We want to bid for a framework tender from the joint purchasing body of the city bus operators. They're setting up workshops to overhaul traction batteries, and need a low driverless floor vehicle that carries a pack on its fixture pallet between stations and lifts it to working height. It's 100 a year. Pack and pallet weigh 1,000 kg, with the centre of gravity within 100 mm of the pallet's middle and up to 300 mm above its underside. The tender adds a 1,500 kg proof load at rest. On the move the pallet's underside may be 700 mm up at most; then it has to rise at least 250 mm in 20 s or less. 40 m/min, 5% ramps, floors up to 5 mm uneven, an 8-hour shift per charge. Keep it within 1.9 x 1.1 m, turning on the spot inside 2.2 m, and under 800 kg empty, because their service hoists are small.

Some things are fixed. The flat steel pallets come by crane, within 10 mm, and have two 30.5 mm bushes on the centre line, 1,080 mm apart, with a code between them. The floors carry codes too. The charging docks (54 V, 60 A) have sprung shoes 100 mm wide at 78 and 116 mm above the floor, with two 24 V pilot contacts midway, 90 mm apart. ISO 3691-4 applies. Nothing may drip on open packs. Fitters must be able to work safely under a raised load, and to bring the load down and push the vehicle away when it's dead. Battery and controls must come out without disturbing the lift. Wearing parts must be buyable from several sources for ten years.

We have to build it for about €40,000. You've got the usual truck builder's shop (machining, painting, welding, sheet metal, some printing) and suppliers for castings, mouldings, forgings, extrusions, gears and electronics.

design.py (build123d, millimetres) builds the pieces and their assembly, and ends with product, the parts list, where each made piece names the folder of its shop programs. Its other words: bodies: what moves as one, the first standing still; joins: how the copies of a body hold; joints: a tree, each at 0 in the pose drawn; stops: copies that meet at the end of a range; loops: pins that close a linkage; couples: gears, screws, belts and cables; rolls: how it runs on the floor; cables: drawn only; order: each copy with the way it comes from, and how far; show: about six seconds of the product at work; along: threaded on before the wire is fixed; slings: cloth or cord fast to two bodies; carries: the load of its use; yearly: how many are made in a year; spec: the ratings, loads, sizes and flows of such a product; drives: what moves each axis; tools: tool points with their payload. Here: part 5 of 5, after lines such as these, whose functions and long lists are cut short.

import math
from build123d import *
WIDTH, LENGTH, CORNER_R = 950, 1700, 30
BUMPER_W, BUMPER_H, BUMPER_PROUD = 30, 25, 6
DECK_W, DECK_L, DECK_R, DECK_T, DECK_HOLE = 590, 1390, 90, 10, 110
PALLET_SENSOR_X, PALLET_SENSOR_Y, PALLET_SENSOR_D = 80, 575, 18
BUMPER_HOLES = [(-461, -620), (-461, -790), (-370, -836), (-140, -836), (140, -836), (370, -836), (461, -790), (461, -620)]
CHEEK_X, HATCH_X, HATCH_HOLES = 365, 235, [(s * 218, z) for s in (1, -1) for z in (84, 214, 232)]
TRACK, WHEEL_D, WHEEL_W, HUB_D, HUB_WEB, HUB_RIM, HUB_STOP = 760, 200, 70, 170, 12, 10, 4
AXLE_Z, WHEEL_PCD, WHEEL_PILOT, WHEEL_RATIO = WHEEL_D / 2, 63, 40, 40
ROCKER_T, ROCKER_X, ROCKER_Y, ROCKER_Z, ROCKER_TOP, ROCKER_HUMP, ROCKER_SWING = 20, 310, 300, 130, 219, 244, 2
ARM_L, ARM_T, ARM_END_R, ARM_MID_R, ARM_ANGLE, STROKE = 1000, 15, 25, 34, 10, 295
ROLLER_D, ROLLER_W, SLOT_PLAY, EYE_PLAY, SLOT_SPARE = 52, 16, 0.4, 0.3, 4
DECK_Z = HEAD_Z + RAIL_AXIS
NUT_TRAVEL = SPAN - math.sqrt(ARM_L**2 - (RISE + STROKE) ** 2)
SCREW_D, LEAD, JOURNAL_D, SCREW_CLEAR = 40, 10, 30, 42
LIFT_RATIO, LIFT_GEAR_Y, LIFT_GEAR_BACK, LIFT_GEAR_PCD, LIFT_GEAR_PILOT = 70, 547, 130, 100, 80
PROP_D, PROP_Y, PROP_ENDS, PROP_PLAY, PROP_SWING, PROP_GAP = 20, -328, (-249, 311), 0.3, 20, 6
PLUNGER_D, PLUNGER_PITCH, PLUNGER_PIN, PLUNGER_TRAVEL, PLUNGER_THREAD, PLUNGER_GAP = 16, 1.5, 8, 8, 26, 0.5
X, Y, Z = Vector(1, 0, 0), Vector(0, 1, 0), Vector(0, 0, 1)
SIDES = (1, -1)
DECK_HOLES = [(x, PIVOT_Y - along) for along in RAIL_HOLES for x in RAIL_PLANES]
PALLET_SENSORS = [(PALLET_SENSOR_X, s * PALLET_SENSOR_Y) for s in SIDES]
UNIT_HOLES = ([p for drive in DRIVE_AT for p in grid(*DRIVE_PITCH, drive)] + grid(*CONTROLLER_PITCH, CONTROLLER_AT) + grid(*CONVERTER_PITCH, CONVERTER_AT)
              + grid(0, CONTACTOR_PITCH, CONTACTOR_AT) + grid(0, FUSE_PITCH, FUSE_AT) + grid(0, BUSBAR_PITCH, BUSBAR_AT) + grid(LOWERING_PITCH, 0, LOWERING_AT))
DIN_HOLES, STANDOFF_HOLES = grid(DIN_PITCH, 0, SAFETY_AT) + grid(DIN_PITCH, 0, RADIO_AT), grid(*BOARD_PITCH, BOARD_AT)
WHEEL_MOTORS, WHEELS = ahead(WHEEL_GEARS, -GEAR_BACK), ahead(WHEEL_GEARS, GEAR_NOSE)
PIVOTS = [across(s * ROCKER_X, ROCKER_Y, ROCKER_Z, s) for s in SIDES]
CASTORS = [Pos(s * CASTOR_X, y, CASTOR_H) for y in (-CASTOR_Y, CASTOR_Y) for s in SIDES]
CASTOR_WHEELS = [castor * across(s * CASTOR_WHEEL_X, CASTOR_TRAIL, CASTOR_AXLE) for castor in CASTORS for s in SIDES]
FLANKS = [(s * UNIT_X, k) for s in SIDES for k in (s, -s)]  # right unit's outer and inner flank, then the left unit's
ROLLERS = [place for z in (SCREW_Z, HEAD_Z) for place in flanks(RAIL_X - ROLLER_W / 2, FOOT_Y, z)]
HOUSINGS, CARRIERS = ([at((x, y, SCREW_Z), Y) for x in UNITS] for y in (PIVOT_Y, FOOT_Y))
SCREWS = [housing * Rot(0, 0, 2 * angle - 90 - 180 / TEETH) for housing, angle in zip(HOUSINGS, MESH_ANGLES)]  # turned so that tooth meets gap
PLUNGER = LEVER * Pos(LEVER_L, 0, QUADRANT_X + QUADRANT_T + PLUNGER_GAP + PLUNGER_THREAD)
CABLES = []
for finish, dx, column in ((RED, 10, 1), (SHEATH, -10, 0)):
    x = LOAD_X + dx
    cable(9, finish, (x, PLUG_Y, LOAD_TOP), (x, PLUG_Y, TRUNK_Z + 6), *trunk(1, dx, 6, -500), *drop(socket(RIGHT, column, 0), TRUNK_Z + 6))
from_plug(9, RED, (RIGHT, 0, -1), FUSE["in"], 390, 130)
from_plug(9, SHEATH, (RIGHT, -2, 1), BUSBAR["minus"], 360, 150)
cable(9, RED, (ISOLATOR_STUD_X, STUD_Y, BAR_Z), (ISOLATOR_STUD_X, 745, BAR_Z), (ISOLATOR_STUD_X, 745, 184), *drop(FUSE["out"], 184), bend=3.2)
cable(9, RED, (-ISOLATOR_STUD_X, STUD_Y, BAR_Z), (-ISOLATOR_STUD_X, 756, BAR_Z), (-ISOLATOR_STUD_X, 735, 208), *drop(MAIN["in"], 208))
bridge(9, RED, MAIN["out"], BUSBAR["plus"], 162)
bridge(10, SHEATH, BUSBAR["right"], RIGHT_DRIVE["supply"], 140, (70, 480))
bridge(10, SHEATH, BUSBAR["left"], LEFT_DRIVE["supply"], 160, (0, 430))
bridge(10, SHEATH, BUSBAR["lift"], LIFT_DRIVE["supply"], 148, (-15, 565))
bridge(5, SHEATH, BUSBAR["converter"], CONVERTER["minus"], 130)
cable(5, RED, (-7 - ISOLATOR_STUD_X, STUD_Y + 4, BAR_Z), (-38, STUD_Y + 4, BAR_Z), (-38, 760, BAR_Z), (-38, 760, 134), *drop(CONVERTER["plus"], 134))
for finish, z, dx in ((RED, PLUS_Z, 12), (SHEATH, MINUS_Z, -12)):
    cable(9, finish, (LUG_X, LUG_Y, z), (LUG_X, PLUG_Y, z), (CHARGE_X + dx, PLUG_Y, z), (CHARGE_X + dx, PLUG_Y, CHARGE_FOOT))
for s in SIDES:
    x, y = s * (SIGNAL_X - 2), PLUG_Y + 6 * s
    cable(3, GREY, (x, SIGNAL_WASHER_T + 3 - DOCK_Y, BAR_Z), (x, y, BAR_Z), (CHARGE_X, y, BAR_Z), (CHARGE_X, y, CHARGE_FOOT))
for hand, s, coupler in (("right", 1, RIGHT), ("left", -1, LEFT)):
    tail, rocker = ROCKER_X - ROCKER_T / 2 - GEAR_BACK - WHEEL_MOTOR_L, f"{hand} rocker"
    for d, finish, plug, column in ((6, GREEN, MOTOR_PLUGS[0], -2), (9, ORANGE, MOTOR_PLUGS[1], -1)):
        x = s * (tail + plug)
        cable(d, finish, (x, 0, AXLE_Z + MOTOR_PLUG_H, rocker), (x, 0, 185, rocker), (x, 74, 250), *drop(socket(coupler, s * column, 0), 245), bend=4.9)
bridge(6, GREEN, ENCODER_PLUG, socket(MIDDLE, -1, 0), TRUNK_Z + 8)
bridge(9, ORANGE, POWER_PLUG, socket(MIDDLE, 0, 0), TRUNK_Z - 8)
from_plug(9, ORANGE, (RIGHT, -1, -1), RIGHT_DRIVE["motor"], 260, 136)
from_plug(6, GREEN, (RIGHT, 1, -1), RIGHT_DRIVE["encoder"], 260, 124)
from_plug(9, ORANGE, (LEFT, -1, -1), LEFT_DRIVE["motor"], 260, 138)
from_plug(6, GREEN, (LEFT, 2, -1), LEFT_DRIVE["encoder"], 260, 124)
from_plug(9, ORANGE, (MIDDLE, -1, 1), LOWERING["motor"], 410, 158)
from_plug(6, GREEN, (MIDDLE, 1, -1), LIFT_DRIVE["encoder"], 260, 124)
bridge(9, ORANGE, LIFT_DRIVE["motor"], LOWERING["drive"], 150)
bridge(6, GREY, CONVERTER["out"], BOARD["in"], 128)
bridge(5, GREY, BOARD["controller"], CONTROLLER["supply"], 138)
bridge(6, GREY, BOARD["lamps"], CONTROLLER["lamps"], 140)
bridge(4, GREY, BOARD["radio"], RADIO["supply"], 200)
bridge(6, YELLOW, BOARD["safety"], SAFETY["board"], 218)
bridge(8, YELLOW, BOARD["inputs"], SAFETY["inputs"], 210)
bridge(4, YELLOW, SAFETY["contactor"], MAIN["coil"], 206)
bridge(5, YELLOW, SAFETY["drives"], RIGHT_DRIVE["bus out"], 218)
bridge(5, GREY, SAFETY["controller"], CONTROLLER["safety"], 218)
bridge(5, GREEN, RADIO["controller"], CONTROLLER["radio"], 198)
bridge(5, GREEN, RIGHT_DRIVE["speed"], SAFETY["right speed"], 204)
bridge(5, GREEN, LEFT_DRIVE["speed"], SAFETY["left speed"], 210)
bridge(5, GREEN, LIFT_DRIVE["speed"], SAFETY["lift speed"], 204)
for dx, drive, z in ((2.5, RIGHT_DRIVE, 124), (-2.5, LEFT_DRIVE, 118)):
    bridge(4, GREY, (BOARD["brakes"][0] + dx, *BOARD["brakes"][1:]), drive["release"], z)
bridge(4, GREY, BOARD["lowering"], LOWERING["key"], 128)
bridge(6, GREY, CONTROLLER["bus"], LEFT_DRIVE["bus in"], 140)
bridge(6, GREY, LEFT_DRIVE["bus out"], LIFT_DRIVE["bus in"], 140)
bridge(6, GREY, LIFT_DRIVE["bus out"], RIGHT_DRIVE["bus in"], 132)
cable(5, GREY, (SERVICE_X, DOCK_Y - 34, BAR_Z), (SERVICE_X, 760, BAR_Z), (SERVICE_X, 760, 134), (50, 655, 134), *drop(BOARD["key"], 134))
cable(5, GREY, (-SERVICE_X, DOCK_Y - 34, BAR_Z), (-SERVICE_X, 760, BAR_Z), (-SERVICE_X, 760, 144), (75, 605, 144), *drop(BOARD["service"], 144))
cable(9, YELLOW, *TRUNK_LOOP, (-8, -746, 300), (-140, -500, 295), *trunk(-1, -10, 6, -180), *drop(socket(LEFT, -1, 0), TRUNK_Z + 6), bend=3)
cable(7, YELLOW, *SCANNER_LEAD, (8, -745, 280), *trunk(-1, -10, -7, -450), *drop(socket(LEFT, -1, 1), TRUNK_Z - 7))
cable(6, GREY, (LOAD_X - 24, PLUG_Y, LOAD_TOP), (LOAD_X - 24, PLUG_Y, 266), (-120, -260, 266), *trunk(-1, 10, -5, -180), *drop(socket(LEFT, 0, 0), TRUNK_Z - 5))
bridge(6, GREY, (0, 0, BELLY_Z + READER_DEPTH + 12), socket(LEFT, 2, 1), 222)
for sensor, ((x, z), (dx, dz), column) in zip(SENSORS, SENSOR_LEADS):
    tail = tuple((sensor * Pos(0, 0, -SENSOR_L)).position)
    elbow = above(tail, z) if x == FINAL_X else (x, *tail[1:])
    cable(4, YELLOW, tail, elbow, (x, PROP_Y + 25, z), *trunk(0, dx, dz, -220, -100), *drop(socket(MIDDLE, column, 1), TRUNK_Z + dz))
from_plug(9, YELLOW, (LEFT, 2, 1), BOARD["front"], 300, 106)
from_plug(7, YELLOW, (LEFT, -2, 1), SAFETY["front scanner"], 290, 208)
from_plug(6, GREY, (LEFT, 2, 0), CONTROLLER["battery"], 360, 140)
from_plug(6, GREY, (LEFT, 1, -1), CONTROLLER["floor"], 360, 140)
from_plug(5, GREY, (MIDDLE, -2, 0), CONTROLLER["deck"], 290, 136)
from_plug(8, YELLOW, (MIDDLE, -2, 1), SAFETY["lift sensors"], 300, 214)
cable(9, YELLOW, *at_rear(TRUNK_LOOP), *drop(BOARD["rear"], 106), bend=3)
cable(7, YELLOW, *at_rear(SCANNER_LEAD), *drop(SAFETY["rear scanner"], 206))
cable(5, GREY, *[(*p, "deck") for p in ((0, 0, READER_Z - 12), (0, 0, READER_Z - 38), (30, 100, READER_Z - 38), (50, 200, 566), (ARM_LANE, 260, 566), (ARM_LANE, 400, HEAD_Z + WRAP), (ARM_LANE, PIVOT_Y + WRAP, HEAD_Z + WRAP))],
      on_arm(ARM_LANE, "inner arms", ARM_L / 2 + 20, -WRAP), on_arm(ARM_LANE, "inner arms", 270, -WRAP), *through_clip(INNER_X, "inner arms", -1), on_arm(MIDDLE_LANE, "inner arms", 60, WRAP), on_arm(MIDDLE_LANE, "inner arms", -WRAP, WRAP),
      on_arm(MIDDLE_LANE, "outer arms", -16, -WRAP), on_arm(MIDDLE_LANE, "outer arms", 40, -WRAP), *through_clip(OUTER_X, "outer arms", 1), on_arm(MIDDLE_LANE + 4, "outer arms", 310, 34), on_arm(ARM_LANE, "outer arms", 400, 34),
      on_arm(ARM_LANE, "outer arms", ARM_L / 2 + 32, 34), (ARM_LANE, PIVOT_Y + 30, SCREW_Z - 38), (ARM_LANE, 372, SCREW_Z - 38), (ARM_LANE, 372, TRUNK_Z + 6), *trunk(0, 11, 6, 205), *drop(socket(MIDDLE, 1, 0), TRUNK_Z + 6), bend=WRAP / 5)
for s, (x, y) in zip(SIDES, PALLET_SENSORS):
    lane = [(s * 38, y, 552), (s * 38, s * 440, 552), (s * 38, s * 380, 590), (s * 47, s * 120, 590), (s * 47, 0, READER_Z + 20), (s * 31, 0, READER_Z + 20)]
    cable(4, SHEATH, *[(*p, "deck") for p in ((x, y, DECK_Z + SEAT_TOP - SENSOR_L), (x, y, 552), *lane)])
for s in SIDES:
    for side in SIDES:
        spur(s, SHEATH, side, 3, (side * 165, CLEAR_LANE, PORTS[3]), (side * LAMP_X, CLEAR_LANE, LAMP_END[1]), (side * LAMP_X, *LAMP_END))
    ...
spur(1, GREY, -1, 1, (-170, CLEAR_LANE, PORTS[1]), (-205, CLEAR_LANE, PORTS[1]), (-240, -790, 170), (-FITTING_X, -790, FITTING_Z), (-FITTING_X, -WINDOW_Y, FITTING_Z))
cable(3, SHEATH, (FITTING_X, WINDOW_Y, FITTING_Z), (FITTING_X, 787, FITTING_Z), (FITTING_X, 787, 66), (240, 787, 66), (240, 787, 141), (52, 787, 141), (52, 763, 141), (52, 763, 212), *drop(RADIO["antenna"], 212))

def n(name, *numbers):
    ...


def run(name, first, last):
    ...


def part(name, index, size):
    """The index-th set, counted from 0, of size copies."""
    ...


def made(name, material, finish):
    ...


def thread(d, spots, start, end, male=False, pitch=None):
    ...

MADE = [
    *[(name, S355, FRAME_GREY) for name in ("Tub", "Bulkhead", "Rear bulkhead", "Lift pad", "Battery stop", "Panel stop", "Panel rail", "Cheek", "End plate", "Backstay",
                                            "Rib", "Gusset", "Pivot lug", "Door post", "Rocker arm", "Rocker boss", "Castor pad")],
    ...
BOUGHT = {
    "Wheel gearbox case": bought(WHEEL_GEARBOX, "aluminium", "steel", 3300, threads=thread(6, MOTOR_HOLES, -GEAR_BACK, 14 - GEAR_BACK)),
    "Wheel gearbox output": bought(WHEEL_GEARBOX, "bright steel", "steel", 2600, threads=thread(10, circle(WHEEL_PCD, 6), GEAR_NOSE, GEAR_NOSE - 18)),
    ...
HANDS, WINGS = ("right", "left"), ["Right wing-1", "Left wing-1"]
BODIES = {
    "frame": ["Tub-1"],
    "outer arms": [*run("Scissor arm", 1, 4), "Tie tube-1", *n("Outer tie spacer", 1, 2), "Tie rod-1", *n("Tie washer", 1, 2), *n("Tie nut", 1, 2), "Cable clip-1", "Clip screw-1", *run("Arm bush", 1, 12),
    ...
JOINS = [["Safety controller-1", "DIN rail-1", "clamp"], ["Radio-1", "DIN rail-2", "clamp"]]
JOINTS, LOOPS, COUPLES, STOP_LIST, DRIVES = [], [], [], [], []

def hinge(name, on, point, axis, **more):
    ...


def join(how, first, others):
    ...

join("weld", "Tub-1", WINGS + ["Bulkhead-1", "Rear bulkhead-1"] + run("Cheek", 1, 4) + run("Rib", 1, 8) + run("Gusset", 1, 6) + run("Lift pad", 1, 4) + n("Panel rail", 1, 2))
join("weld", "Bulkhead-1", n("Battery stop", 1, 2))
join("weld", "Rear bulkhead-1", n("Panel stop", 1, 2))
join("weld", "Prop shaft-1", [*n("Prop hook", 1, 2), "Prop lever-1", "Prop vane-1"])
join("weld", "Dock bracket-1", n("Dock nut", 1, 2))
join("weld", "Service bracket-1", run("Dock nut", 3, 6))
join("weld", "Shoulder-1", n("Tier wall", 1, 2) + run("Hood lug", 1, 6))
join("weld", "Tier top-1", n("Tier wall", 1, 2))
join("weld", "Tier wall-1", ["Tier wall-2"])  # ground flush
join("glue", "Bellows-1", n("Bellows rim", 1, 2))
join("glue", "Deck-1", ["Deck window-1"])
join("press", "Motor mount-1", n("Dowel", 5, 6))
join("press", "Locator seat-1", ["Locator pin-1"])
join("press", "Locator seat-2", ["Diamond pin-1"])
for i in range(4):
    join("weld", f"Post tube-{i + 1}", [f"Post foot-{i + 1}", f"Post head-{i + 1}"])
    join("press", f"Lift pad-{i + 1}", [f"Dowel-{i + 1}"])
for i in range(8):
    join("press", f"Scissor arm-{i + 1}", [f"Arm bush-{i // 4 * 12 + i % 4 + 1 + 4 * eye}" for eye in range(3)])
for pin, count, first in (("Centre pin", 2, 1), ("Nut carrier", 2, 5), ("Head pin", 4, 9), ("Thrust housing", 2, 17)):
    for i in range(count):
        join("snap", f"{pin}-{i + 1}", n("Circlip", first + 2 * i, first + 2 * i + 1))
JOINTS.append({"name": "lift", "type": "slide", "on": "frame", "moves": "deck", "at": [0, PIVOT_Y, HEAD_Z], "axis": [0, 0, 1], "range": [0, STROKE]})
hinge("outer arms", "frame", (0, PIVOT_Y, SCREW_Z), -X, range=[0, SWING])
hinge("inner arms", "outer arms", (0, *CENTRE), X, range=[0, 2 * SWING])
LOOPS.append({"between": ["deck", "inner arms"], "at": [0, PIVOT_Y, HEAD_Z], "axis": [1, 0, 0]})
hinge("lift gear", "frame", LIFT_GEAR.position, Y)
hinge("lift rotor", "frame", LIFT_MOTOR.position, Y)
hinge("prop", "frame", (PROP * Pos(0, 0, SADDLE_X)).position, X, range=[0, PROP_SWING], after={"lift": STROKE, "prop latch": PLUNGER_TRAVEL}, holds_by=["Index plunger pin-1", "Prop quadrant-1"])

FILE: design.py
JOINTS.append({"name": "prop latch", "type": "slide", "on": "prop", "moves": "prop latch", "at": list(PLUNGER.position), "axis": [1, 0, 0], "range": [0, PLUNGER_TRAVEL]})
STOP_LIST += [{"joint": "prop", "at": angle, "between": ["Prop lever-1", stop]} for angle, stop in zip((0, PROP_SWING), n("Lever stop screw", 1, 2))]

for i, (hand, s) in enumerate(zip(HANDS, SIDES)):
    k = i + 1
    BODIES[f"{hand} rocker"] = [f"Rocker arm-{k}", f"Rocker boss-{k}", f"Castor pad-{k}", *part("Rocker bush", i, 2), f"Wheel gearbox case-{k}", *part("Wheel gearbox screw", i, 8),
                                f"Wheel motor case-{k}", *part("Motor screw", i, 4), f"Castor plate-{k + 2}", *part("Castor screw", i, 4)]
    BODIES[f"{hand} wheel"] = [f"Wheel gearbox output-{k}", f"Wheel hub-{k}", f"Tyre-{k}", *part("Wheel screw", i, 6)]
    BODIES[f"{hand} rotor"] = [f"Wheel motor rotor-{k}", f"Wheel gearbox input-{k}"]
    BODIES[f"{hand} nut"] = [f"Nut carrier-{k}", f"Ball nut-{k}", *part("Nut screw", i, 8), *part("Arm spacer", i, 2), *part("Roller inner ring", i, 2),
                             *part("Guide washer", i, 2), *part("Circlip", i + 2, 2), f"Grease nipple-{k + 2}", *(["Limit flag-1", *n("Flag screw", 1, 2)] if i else [])]
    BODIES[f"{hand} screw"] = [f"Ball screw-{k}", *part("Taper bearing cone", i, 2), *part("Seal sleeve", i, 2), f"Lock nut-{k}", *part("Stop collar cap", i, 2), *part("Stop collar base", i, 2), *part("Collar screw", i, 4),
                               f"Lift gear-{k}", f"Key-{k}", f"End washer-{k}", f"Wedge washer-{k}", f"End screw-{k}"]
    join("weld", WINGS[i], [*part("Rib", i, 4), *part("Gusset", i, 3), f"Castor seat-{k}", *part("Pivot lug", i, 2), *part("Door post", i, 2), *part("Cheek", i, 2), *part("Buffer nut", i, 2)])
    join("weld", f"Castor seat-{k}", part("Frame nut", i, 4))
    join("weld", f"End plate-{k}", [f"Backstay-{k}"])
    join("weld", f"End shell-{k}", [f"Sill-{k}", *part("Weld stud", i, 4), *part("Weld stud", i + 2, 4), *part("Weld stud", i + 8, 2), *run("Weld stud", 21 + 6 * i, 26 + 6 * i)])
    join("weld", f"Rocker arm-{k}", [f"Rocker boss-{k}", f"Castor pad-{k}"])
    join("press", f"Rocker boss-{k}", part("Rocker bush", i, 2))
    join("press", f"Wheel hub-{k}", [f"Tyre-{k}"])
    join("press", f"Thrust housing-{k}", [f"Shaft seal-{2 * i + 1}"])
    join("press", f"Bearing cover-{k}", [f"Shaft seal-{2 * k}"])
    join("press", f"Ball screw-{k}", part("Taper bearing cone", i, 2))
    join("clamp", f"Ball screw-{k}", part("Stop collar cap", i, 2) + part("Stop collar base", i, 2))
    hinge(f"{hand} rocker", "frame", PIVOTS[i].position, X, range=[-ROCKER_SWING, ROCKER_SWING], holds_by="load")  # the floor sets it, under wheel and castor
    hinge(f"{hand} wheel", f"{hand} rocker", (s * TRACK / 2, 0, AXLE_Z), X)
    hinge(f"{hand} rotor", f"{hand} rocker", WHEEL_MOTORS[i].position, X)
    JOINTS.append({"name": f"{hand} nut", "type": "slide", "on": "frame", "moves": f"{hand} nut", "at": list(CARRIERS[i].position), "axis": [0, 1, 0], "range": [0, NUT_TRAVEL]})
    hinge(f"{hand} screw", "frame", HOUSINGS[i].position, Y)
    LOOPS.append({"between": [f"{hand} nut", "inner arms"], "at": list(CARRIERS[i].position), "axis": [1, 0, 0]})
    STOP_LIST += [{"joint": f"{hand} rocker", "at": way * ROCKER_SWING, "between": [f"Rocker arm-{k}", buffer]} for way, buffer in zip(SIDES, part("Rocker buffer", i, 2))]
    COUPLES.append({"follows": f"{hand} rotor", "drive": f"{hand} wheel", "ratio": WHEEL_RATIO, "between": [f"Wheel gearbox input-{k}", f"Wheel gearbox output-{k}"], "unit": True})
    # 2.4 N m x 40 x 0.94; the drive limits the peak to what the gearbox bears; 40 m/min
    DRIVES.append({"joint": f"{hand} wheel", "by": [f"Wheel motor case-{k}", f"Wheel motor rotor-{k}"], "rated": 90, "peak": 240, "speed": 382, "brake": True})

COUPLES += [
    {"follows": "right screw", "drive": "right nut", "ratio": -360 / LEAD, "between": ["Ball screw-1", "Ball nut-1"], "unit": True},
    {"follows": "left screw", "drive": "left nut", "ratio": -360 / LEAD, "between": ["Ball screw-2", "Ball nut-2"], "unit": True},
    {"follows": "lift gear", "drive": "right screw", "ratio": -1, "between": ["Lift gear-3", "Lift gear-1"]},
    {"follows": "left screw", "drive": "lift gear", "ratio": -1, "between": ["Lift gear-2", "Lift gear-3"]},
    {"follows": "lift rotor", "drive": "lift gear", "ratio": LIFT_RATIO, "between": ["Lift gearbox input-1", "Lift gearbox output-1"], "unit": True},
]
# At the bottom, where the scissors are weakest, 12 kN at the deck is 34 kN on each nut, 60 N m on each gear and 1.9 N m at the motor; the drive limits the peak.
# The collars on the screws are hard stops, beyond the final limits. The deck runs at 40 mm/s at the bottom and 13 at the top, given here as the mean
DRIVES.append({"joint": "lift", "by": ["Lift motor case-1", "Lift motor rotor-1"], "rated": 12000, "peak": 16000, "speed": 20, "brake": True})
for i, roller in enumerate(ROLLERS):
    hinge(f"roller {i + 1}", "outer arms" if i > 3 else f"{HANDS[i // 2]} nut", (roller * Pos(0, 0, ROLLER_W / 2)).position, X)
for i, castor in enumerate(CASTORS):
    hinge(f"castor {i + 1}", "frame" if i < 2 else f"{HANDS[i - 2]} rocker", castor.position, Z)
for i, wheel in enumerate(CASTOR_WHEELS):
    hinge(f"castor wheel {i + 1}", f"castor {i // 2 + 1}", wheel.position, X)


# ---- Order of assembly
def put(copies, *moves, **more):
    """A step; the moves lead from the piece's place outward."""
    step = {"put": [copies] if isinstance(copies, str) else copies, **more}
    if len(moves) == 1:
        step.update({"from": list(moves[0].normalized()), "travel": moves[0].length})
    elif moves:
        step["path"] = [list(move) for move in moves]
    return step


def group(name, *steps):
    return {"group": name, "steps": list(steps)}


def on_flanks(name, first, reach):
    """Four copies on the flanks of the scissor units: the outer ones from the sides, the inner ones from the middle."""
    return [put(f"{name}-{first + j}", X * (k * reach), Z * 300) if j % 2 else put(f"{name}-{first + j}", X * (k * 120)) for j, (_, k) in enumerate(FLANKS)]


def drive_module(i):
    k, out = i + 1, X * SIDES[i]
    return [
        group(f"wheel {k}", put(f"Wheel hub-{k}"), put(f"Tyre-{k}", out * 90)),
        group(f"drive module {k}", put(f"Rocker arm-{k}"), put(f"Rocker boss-{k}", out * 100), put(f"Castor pad-{k}", -Z * 200),
              put(f"Rocker bush-{2 * i + 1}", out * 60), put(f"Rocker bush-{2 * k}", -out * 60),
              put([f"Wheel gearbox {piece}-{k}" for piece in ("case", "output", "input")], -out * 150), put(part("Wheel gearbox screw", i, 8), -out * 130),
              put([f"Wheel motor case-{k}", f"Wheel motor rotor-{k}"], -out * 80), put(part("Motor screw", i, 4), -out * 180),
              put(f"@wheel {k}", out * 80), put(part("Wheel screw", i, 6), out * 100),
              put([f"Castor plate-{k + 2}", f"Castor fork-{k + 2}", *part("Castor wheel", i + 2, 2)], -Z * 200), put(part("Castor screw", i, 4), -Z * 220)),
        put(f"@drive module {k}", -Z * 260), put(f"Rocker pin-{k}", out * 280), put(f"Keeper-{k}", Z * 10, out * 130), put(part("Keeper screw", i, 2), out * 130),
    ]


def screw_unit(i):
    k = i + 1
    return [
        group(f"bearing cover {k}", put(f"Bearing cover-{k}"), put(f"Shaft seal-{2 * k}", -Y * 30)),
        group(f"housing {k}", put(f"Thrust housing-{k}"), put(f"Shaft seal-{2 * i + 1}", Y * 80), put(f"Grease nipple-{k}", Z * 30)),
        group(f"screw unit {k}", put([f"Ball screw-{k}", f"Ball nut-{k}"]), put(f"Nut carrier-{k}", Y * 1300), put(f"Grease nipple-{k + 2}", Z * 30),
              put(part("Stop collar base", i, 2), -Z * 60), put(part("Stop collar cap", i, 2), Z * 60), put(part("Collar screw", i, 4), Z * 60), put(part("Nut screw", i, 8), -Y * 90),
              put(f"Seal sleeve-{2 * i + 1}", Y * 160), put(f"@housing {k}", Y * 220), *[put([f"Taper bearing cup-{j}", f"Taper bearing cone-{j}"], Y * 170) for j in (2 * i + 1, 2 * k)],
              put(f"Bearing shim-{k}", Y * 130), put(f"Seal sleeve-{2 * k}", Y * 130), put(f"@bearing cover {k}", Y * 130), put(part("Cover screw", i, 4), Y * 130), put(f"Lock nut-{k}", Y * 110)),
        put(f"@screw unit {k}", Z * 140),
    ]


def arm(i):
    """With its three bushes; the second of each set of four carries a clip for the deck's lead."""
    bushes = [f"Arm bush-{i // 4 * 12 + i % 4 + 1 + 4 * eye}" for eye in range(3)]
    clip = [put(f"Cable clip-{i // 4 + 1}", -X * 20), put(f"Clip screw-{i // 4 + 1}", -X * 30)] if i % 4 == 1 else []
    return group(f"arm-{i + 1}", put(f"Scissor arm-{i + 1}"), put(bushes, X * (-FLANKS[i % 4][1] * 25)), *clip)


def tie_up(i, tubes):
    return [put(tubes, Z * 100), put(f"Tie rod-{i + 1}", X * 520), *[put(f"{name}-{2 * i + j}", X * (s * 40)) for name in ("Tie washer", "Tie nut") for j, s in enumerate(SIDES, 1)]]


def rollers(first):
    return [dict(step, put=[step["put"][0], step["put"][0].replace("inner", "outer")]) for step in on_flanks("Roller inner ring", first, 50)]


def end_shell(i):
    k, out, side = i + 1, -Y * SIDES[i], -X * SIDES[i]
    on_face = lambda name: [*part(name, i, 4), *part(name, 4 + 2 * i, 2), *part(name, 8 + i, 2), *run(name, 21 + 6 * i, 26 + 6 * i)]
    cups = [group(f"stop {j}", put(f"Stop cup-{j}"), put(f"Stop legend-{j}", way * 60), put([f"Stop button body-{j}", f"Stop button head-{j}"], way * 80), put(f"Stop button nut-{j}", -way * 30), put(f"Stop button contacts-{j}", -way * 30))
            for j, way in ((2 * i + 1, out), (2 * k, side))]
    return [
        *cups, group(f"window {k}", put(f"Slot window-{k}"), put(("Speaker-1", "Antenna-1")[i], -out * 30), put(part("Window screw", i, 4), -out * 50)),
        group(f"end {k}", put(f"End shell-{k}"), put(f"Sill-{k}", -Z * 30),
              put(on_face("Weld stud"), -out * 320), put(part("Weld stud", 5 + 2 * i, 2), -side * 60, Z * 150),
              put(f"Bumper-{k}", -Z * 40), put(part("Bumper screw", i, len(BUMPER_HOLES)), Z * 230),
              put(part("Diffuser", i, 2), -out * 320), put(part("Lamp board", i, 2), -out * 320), put(f"@window {k}", -out * 320), put(f"@stop {2 * i + 1}", -out * 350), put(f"@stop {2 * k}", -side * 30, Z * 200),
              put([f"Junction box-{k}", *part("Cable cleat", i, 2)], -out * 320), put(on_face("Flange nut"), -out * 30, -out * 290), put(part("Flange nut", 5 + 2 * i, 2), -side * 25, Z * 150),
              put(f"Reset legend-{k}", out * 30), put(f"Reset button-{k}", out * 60), put(f"Reset button nut-{k}", -out * 320)),
        put(f"@end {k}", out * 360),
    ]


def hatch(i):
    k, out = i + 1, -Y * SIDES[i]
    buttons = [put(["Release switch-1", "Service socket-1"], out * 60), put(["Release switch nut-1", "Service socket nut-1"], -out * 60)] if i else []
    return [
        group(f"dock {k}", put(("Dock bracket-1", "Service bracket-1")[i]), put((n("Dock nut", 1, 2), run("Dock nut", 3, 6))[i], -out * 60), *buttons),
        group(f"hatch {k}", put(f"End plate-{k}"), put(f"Backstay-{k}", Z * 20), put(f"Hatch grommet-{k}", out * 30), put(f"@dock {k}", out * 70), put(part("Dock bracket screw", i, 4), out * 100),
              put(("@charging block", "Isolator-1")[i], out * 60), put((n("End unit screw", 1, 2), run("End unit screw", 3, 6))[i], out * 100)),
        put(f"@hatch {k}", out * 60),
    ]


ORDER = [
    put("Tub-1"), put(n("Panel rail", 1, 2), Z * 320), put(run("Lift pad", 1, 4), Z * 30),
    group("front wall", put("Bulkhead-1"), put(n("Battery stop", 1, 2), -Y * 30)), group("rear wall", put("Rear bulkhead-1"), put(n("Panel stop", 1, 2), Y * 30)), put("@front wall", Z * 320), put("@rear wall", Z * 320),
    *[step for i, s in enumerate(SIDES) for step in (
        group(f"wing {i + 1}", put(WINGS[i]), put(part("Buffer nut", i, 2), Z * 20)), group(f"castor seat {i + 1}", put(f"Castor seat-{i + 1}"), put(part("Frame nut", i, 4), Z * 80)),
        put(f"@wing {i + 1}", X * (s * 200)), put(part("Rib", i, 4), X * (s * 300)), put(part("Gusset", i, 3) + part("Cheek", i, 2), -Z * 240),
        put(f"@castor seat {i + 1}", -Z * 240), put(part("Pivot lug", i, 2), -Z * 240), put(part("Door post", i, 2), X * (s * 40)))],
    put(run("Rocker buffer", 1, 4), -Z * 240), put(run("Dowel", 1, 4), Z * 30), put(run("Grommet", 1, 4), -Y * 15, Z * 160),
    put(run("Panel socket", 1, 3), -Y * 40, Z * 220), put(run("Coupler screw", 1, 12), Y * 600),
    *drive_module(0), *drive_module(1),
    *[put([f"Castor plate-{i + 1}", f"Castor fork-{i + 1}", *part("Castor wheel", i, 2)], -Z * 200) for i in range(2)], put(run("Castor bolt", 1, 8), -Z * 220),
    *[group(f"reader {i + 1}", put(f"Reader bracket-{i + 1}"), put(f"Code reader-{i + 1}", -Z * (s * 90)), put(part("Reader screw", i, 4), Z * (s * 30))) for i, s in enumerate(SIDES)],
    put("@reader 1", Z * 320), put(part("Reader bracket screw", 0, 4), Z * 320),
    group("electrics", put("Panel-1"), put(run("Panel plug", 1, 3), Y * 50), put(run("Coupler screw", 13, 24), -Y * 40),
          put(n("DIN rail", 1, 2), Z * 30), put(run("Unit screw", len(UNIT_HOLES) + 1, len(UNIT_HOLES + DIN_HOLES)), Z * 30), put("Safety controller-1", -X * 80), put("Radio-1", X * 80),
          put([*run("Servo drive", 1, 3), "Controller-1", "Converter-1", "Contactor-1", "Main fuse-1", "Busbar block-1", "Lowering unit-1", *run("Standoff", 1, 4)], Z * 140),
          put(run("Unit screw", 1, len(UNIT_HOLES)), Z * 140), put("Distribution board-1", Z * 120), put(run("Board screw", 1, 4), Z * 130),
          *hatch(1), put(n("Panel screw", 1, 2), Y * 100), put(n("Panel nut", 1, 2), -Y * 15, Z * 200)),
    put("@electrics", Y * 600), put(part("End plate screw", 1, len(HATCH_HOLES)), Y * 100),
    put(n("Slide strip", 1, 2), Z * 320), put(run("Slide screw", 1, 6), Z * 320), put("Battery-1", -Y * 660), put(n("Battery plug", 1, 2), -Y * 60), put(run("Plug screw", 1, 4), -Y * 60),
    group("charging block", put("Charging block-1"), put(n("Contact bar", 1, 2) + n("Signal pin", 1, 2), -Y * 50), put(run("Contact sleeve", 1, 4) + n("Signal washer", 1, 2), Y * 30),
          put(n("Signal screw", 1, 2), Y * 30), put(n("Cable lug", 1, 2), Y * 30), put(run("Bar screw", 1, 4), Y * 60)),
    *hatch(0), put(part("End plate screw", 0, len(HATCH_HOLES)) + n("Battery screw", 1, 2), -Y * 100),
    group("lift", put("Rear base-1"), *screw_unit(0), *screw_unit(1), put(run("Base screw", 9, 16), -Z * 40),
          *[arm(i) for i in range(8)], *on_flanks("@arm", 5, 62), *on_flanks("@arm", 1, 30), *on_flanks("Circlip", 17, 30),
          *[put(f"Centre pin-{i + 1}", X * (s * 200)) for i, s in enumerate(SIDES)], *on_flanks("Circlip", 1, 30),
          *on_flanks("Arm spacer", 1, 44), *rollers(1), *on_flanks("Roller track", 1, 30), *on_flanks("Guide washer", 1, 30), *on_flanks("Circlip", 5, 30),
          group("prop", put("Prop shaft-1"), put("Prop vane-1", X * 280), put("Prop hook-1", X * 110), put("Prop hook-2", -X * 50), put("Prop lever-1", X * 30)),
          group("front base", put("Front base-1"), put("Prop quadrant-1", X * 30), put(n("Quadrant screw", 1, 2) + n("Lever stop screw", 1, 2), X * 30),
                put("@prop", Z * 220), put(n("Prop saddle", 1, 2), Z * 60), put(run("Saddle screw", 1, 4), Z * 80)),
          put("@front base", -Z * 160), put(run("Base screw", 1, 8), -Z * 40),
          *[put(f"Head pin-{i + 1}", X * (s * 230)) for i, s in enumerate(SIDES)], *on_flanks("Thrust washer", 1, 40), *rollers(5),
          *tie_up(0, ["Tie tube-1", *n("Outer tie spacer", 1, 2)]), *tie_up(1, ["Long tie tube-1", *n("Inner tie spacer", 1, 2)]),
          *on_flanks("Lift rail", 1, 40), *on_flanks("Guide washer", 5, 30), *on_flanks("Circlip", 9, 30), put(run("Arm spacer", 5, 8), Z * 100),
          *[put(f"Head pin-{i + 3}", X * (s * 230)) for i, s in enumerate(SIDES)], *on_flanks("Guide washer", 9, 30), *on_flanks("Circlip", 13, 30),
          group("lift drive", put([f"Lift gearbox {piece}-1" for piece in ("case", "output", "input")]), put(["Lift motor case-1", "Lift motor rotor-1"], -Y * 80), put(part("Motor screw", 2, 4), -Y * 210),
                group("mount", put("Motor mount-1"), put(n("Dowel", 5, 6), -Z * 30)), put("@mount", Y * 200),
                put(run("Wedge washer", 4, 7), Y * 130), put(run("Lift gearbox screw", 1, 4), Y * 130), put("Key-3", Z * 120), put("Lift gear-3", Y * 60)),
          put("@lift drive", Z * 14, Y * 440), put(run("Mount screw", 1, 3), -Z * 40),
          *[put(f"Key-{i + 1}", (place * Pos(15, 0, 0)).position - place.position, Y * 100) for i, place in enumerate(SCREWS)],
          put(n("Lift gear", 1, 2), Y * 60),  # with both nuts set alike, to the nearest tooth
          put(run("End washer", 1, 3), Y * 30), put(run("Wedge washer", 1, 3), Y * 30), put(run("End screw", 1, 3), Y * 50), put("Gear guard-1", Y * 120), put(n("Guard screw", 1, 2), Z * 130),
          group("limit switches", put("Switch bracket-1"), put(run("Proximity sensor", 1, 3), -X * 80), put(run("Sensor nut", 1, 3), -X * 60), put(run("Sensor nut", 6, 8), X * 40),
                put(n("Proximity sensor", 4, 5), Z * 60), put(n("Sensor nut", 4, 5), -Z * 60), put(n("Sensor nut", 9, 10), Z * 40)),
          put("@limit switches", Z * 320), put(n("Switch bracket screw", 1, 2), Z * 320), put("Limit flag-1", Z * 12, -Y * 200), put(n("Flag screw", 1, 2), Z * 200)),
    put("@lift", Z * 220), put(run("Base bolt", 1, 8), Z * 320),
    group("plunger", put(["Index plunger body-1", "Index plunger pin-1"]), put("Plunger nut-1", -X * 40)), put("@plunger", X * 200),
    *[group(f"post {k}", put(f"Post foot-{k}"), put(f"Post tube-{k}", Z * 30), put(f"Post head-{k}", Z * 30)) for k in range(1, 5)],
    *[put(f"@post {k}", Z * 400) for k in range(1, 5)], put(run("Post screw", 1, 16), Z * 400),
    *[step for i, s in enumerate(SIDES) for step in (
        group(f"scanner {i + 1}", put(f"Scanner tray-{i + 1}"), put(f"Scanner-{i + 1}", Z * 50), put(part("Scanner screw", i, 4), -Z * 30)), put(f"@scanner {i + 1}", -Y * (s * 180)), put(part("Tray screw", i, 2), -Z * 240))],
    *end_shell(0), *end_shell(1), *[put(part("Shell screw", i, 4), X * (s * 30)) for i, s in enumerate(SIDES)],
    group("bellows", put("Bellows rim-1"), put("Bellows-1", Z * 30), put("Bellows rim-2", Z * 30)),
    *[group(f"locator {k}", put(f"Locator seat-{k}"), put(pin, Z * 50)) for k, pin in enumerate(("Locator pin-1", "Diamond pin-1"), 1)],
    group("deck plate", put("Deck-1"), put("@locator 1", -Z * 70), put("@locator 2", -Z * 70), put(run("Seat screw", 1, 8), -Z * 60), put("Deck window-1", -Z * 30), put("@reader 2", -Z * 30), put(part("Reader bracket screw", 1, 4), -Z * 100),
          put(n("Pallet sensor", 1, 2), -Z * 100), put(n("Pallet sensor nut", 1, 2), -Z * 100)),
    # On the bench the deck lies on the closed bellows and is screwed to its rim. Lowered together, the deck lands on its rails, and the hood goes on down
    group("top", put("Shoulder-1"), put(run("Hood lug", 1, 6), -Z * 30), put("Tier wall-1", Z * 30), put("Tier wall-2", Z * 170), put("Tier top-1", Z * 30),
          put("@bellows", Z * 30), put(run("Lower rim screw", 1, 12), -Z * 220), put("@deck plate", Z * 120), put(run("Upper rim screw", 1, 12), Z * 80)),
    put("@top", Z * 440), put(run("Deck screw", 1, len(DECK_HOLES)), Z * 80), *[put(part("Hood screw", i, 3), X * (s * 40)) for i, s in enumerate(SIDES)],
    *[step for i, s in enumerate(SIDES) for step in (put(f"Side door-{i + 1}", X * (s * 50)), put(part("Door washer", i, 4), X * (s * 30)), put(part("Door screw", i, 4), X * (s * 30)))],
    put(run("Post cap", 1, 4), Z * 70), put(run("Cap screw", 1, 8), Z * 80),
]

PAYLOAD = 1000  # with its centre within 100 of the deck's middle
PIECES = {**{name: entry for row in MADE for name, entry in made(*row).items()}, **BOUGHT}
PIECES["Deck"]["threads"] = thread(PALLET_SENSOR_D, PALLET_SENSORS, 0, DECK_T, pitch=1)
product = {
    "name": "Low-profile lifting AGV",
    "yearly": 100,
    "pieces": PIECES,
    "bodies": BODIES,
    "joins": JOINS,
    "joints": JOINTS,
    "loops": LOOPS,
    "couples": COUPLES,
    "stops": STOP_LIST,
    "drives": DRIVES,
    "slings": [["Bellows-1", "frame", "deck"]],  # it opens evenly, pleat by pleat, and never comes taut
    "rolls": {"along": [0, -1, 0], "wheels": [["right wheel", "Tyre-1"], ["left wheel", "Tyre-2"], *[[f"castor wheel {k}", f"Castor wheel-{k}"] for k in range(1, 9)]]},
    "tools": [{"on": "Deck-1", "at": [0, 0, DECK_Z + DECK_T], "payload_kg": PAYLOAD}],
    "carries": [{"on": ["Deck-1"], "newtons": PAYLOAD * 9.81}],
    "cables": CABLES,
    "order": ORDER,
    "show": [{"move": {"roll": 700}, "seconds": 1.5}, {"light": True, "seconds": 0.5}, {"move": {"lift": STROKE}, "seconds": 2}, {"move": {"roll": 0}, "seconds": 1.5}, {"move": {"lift": 0}, "seconds": 1.5}],
    "spec": {"grams": 600000, "size": [LENGTH + 2 * BUMPER_PROUD, WIDTH + 2 * BUMPER_PROUD, None], "volts": 48, "run_hours": 8},
}
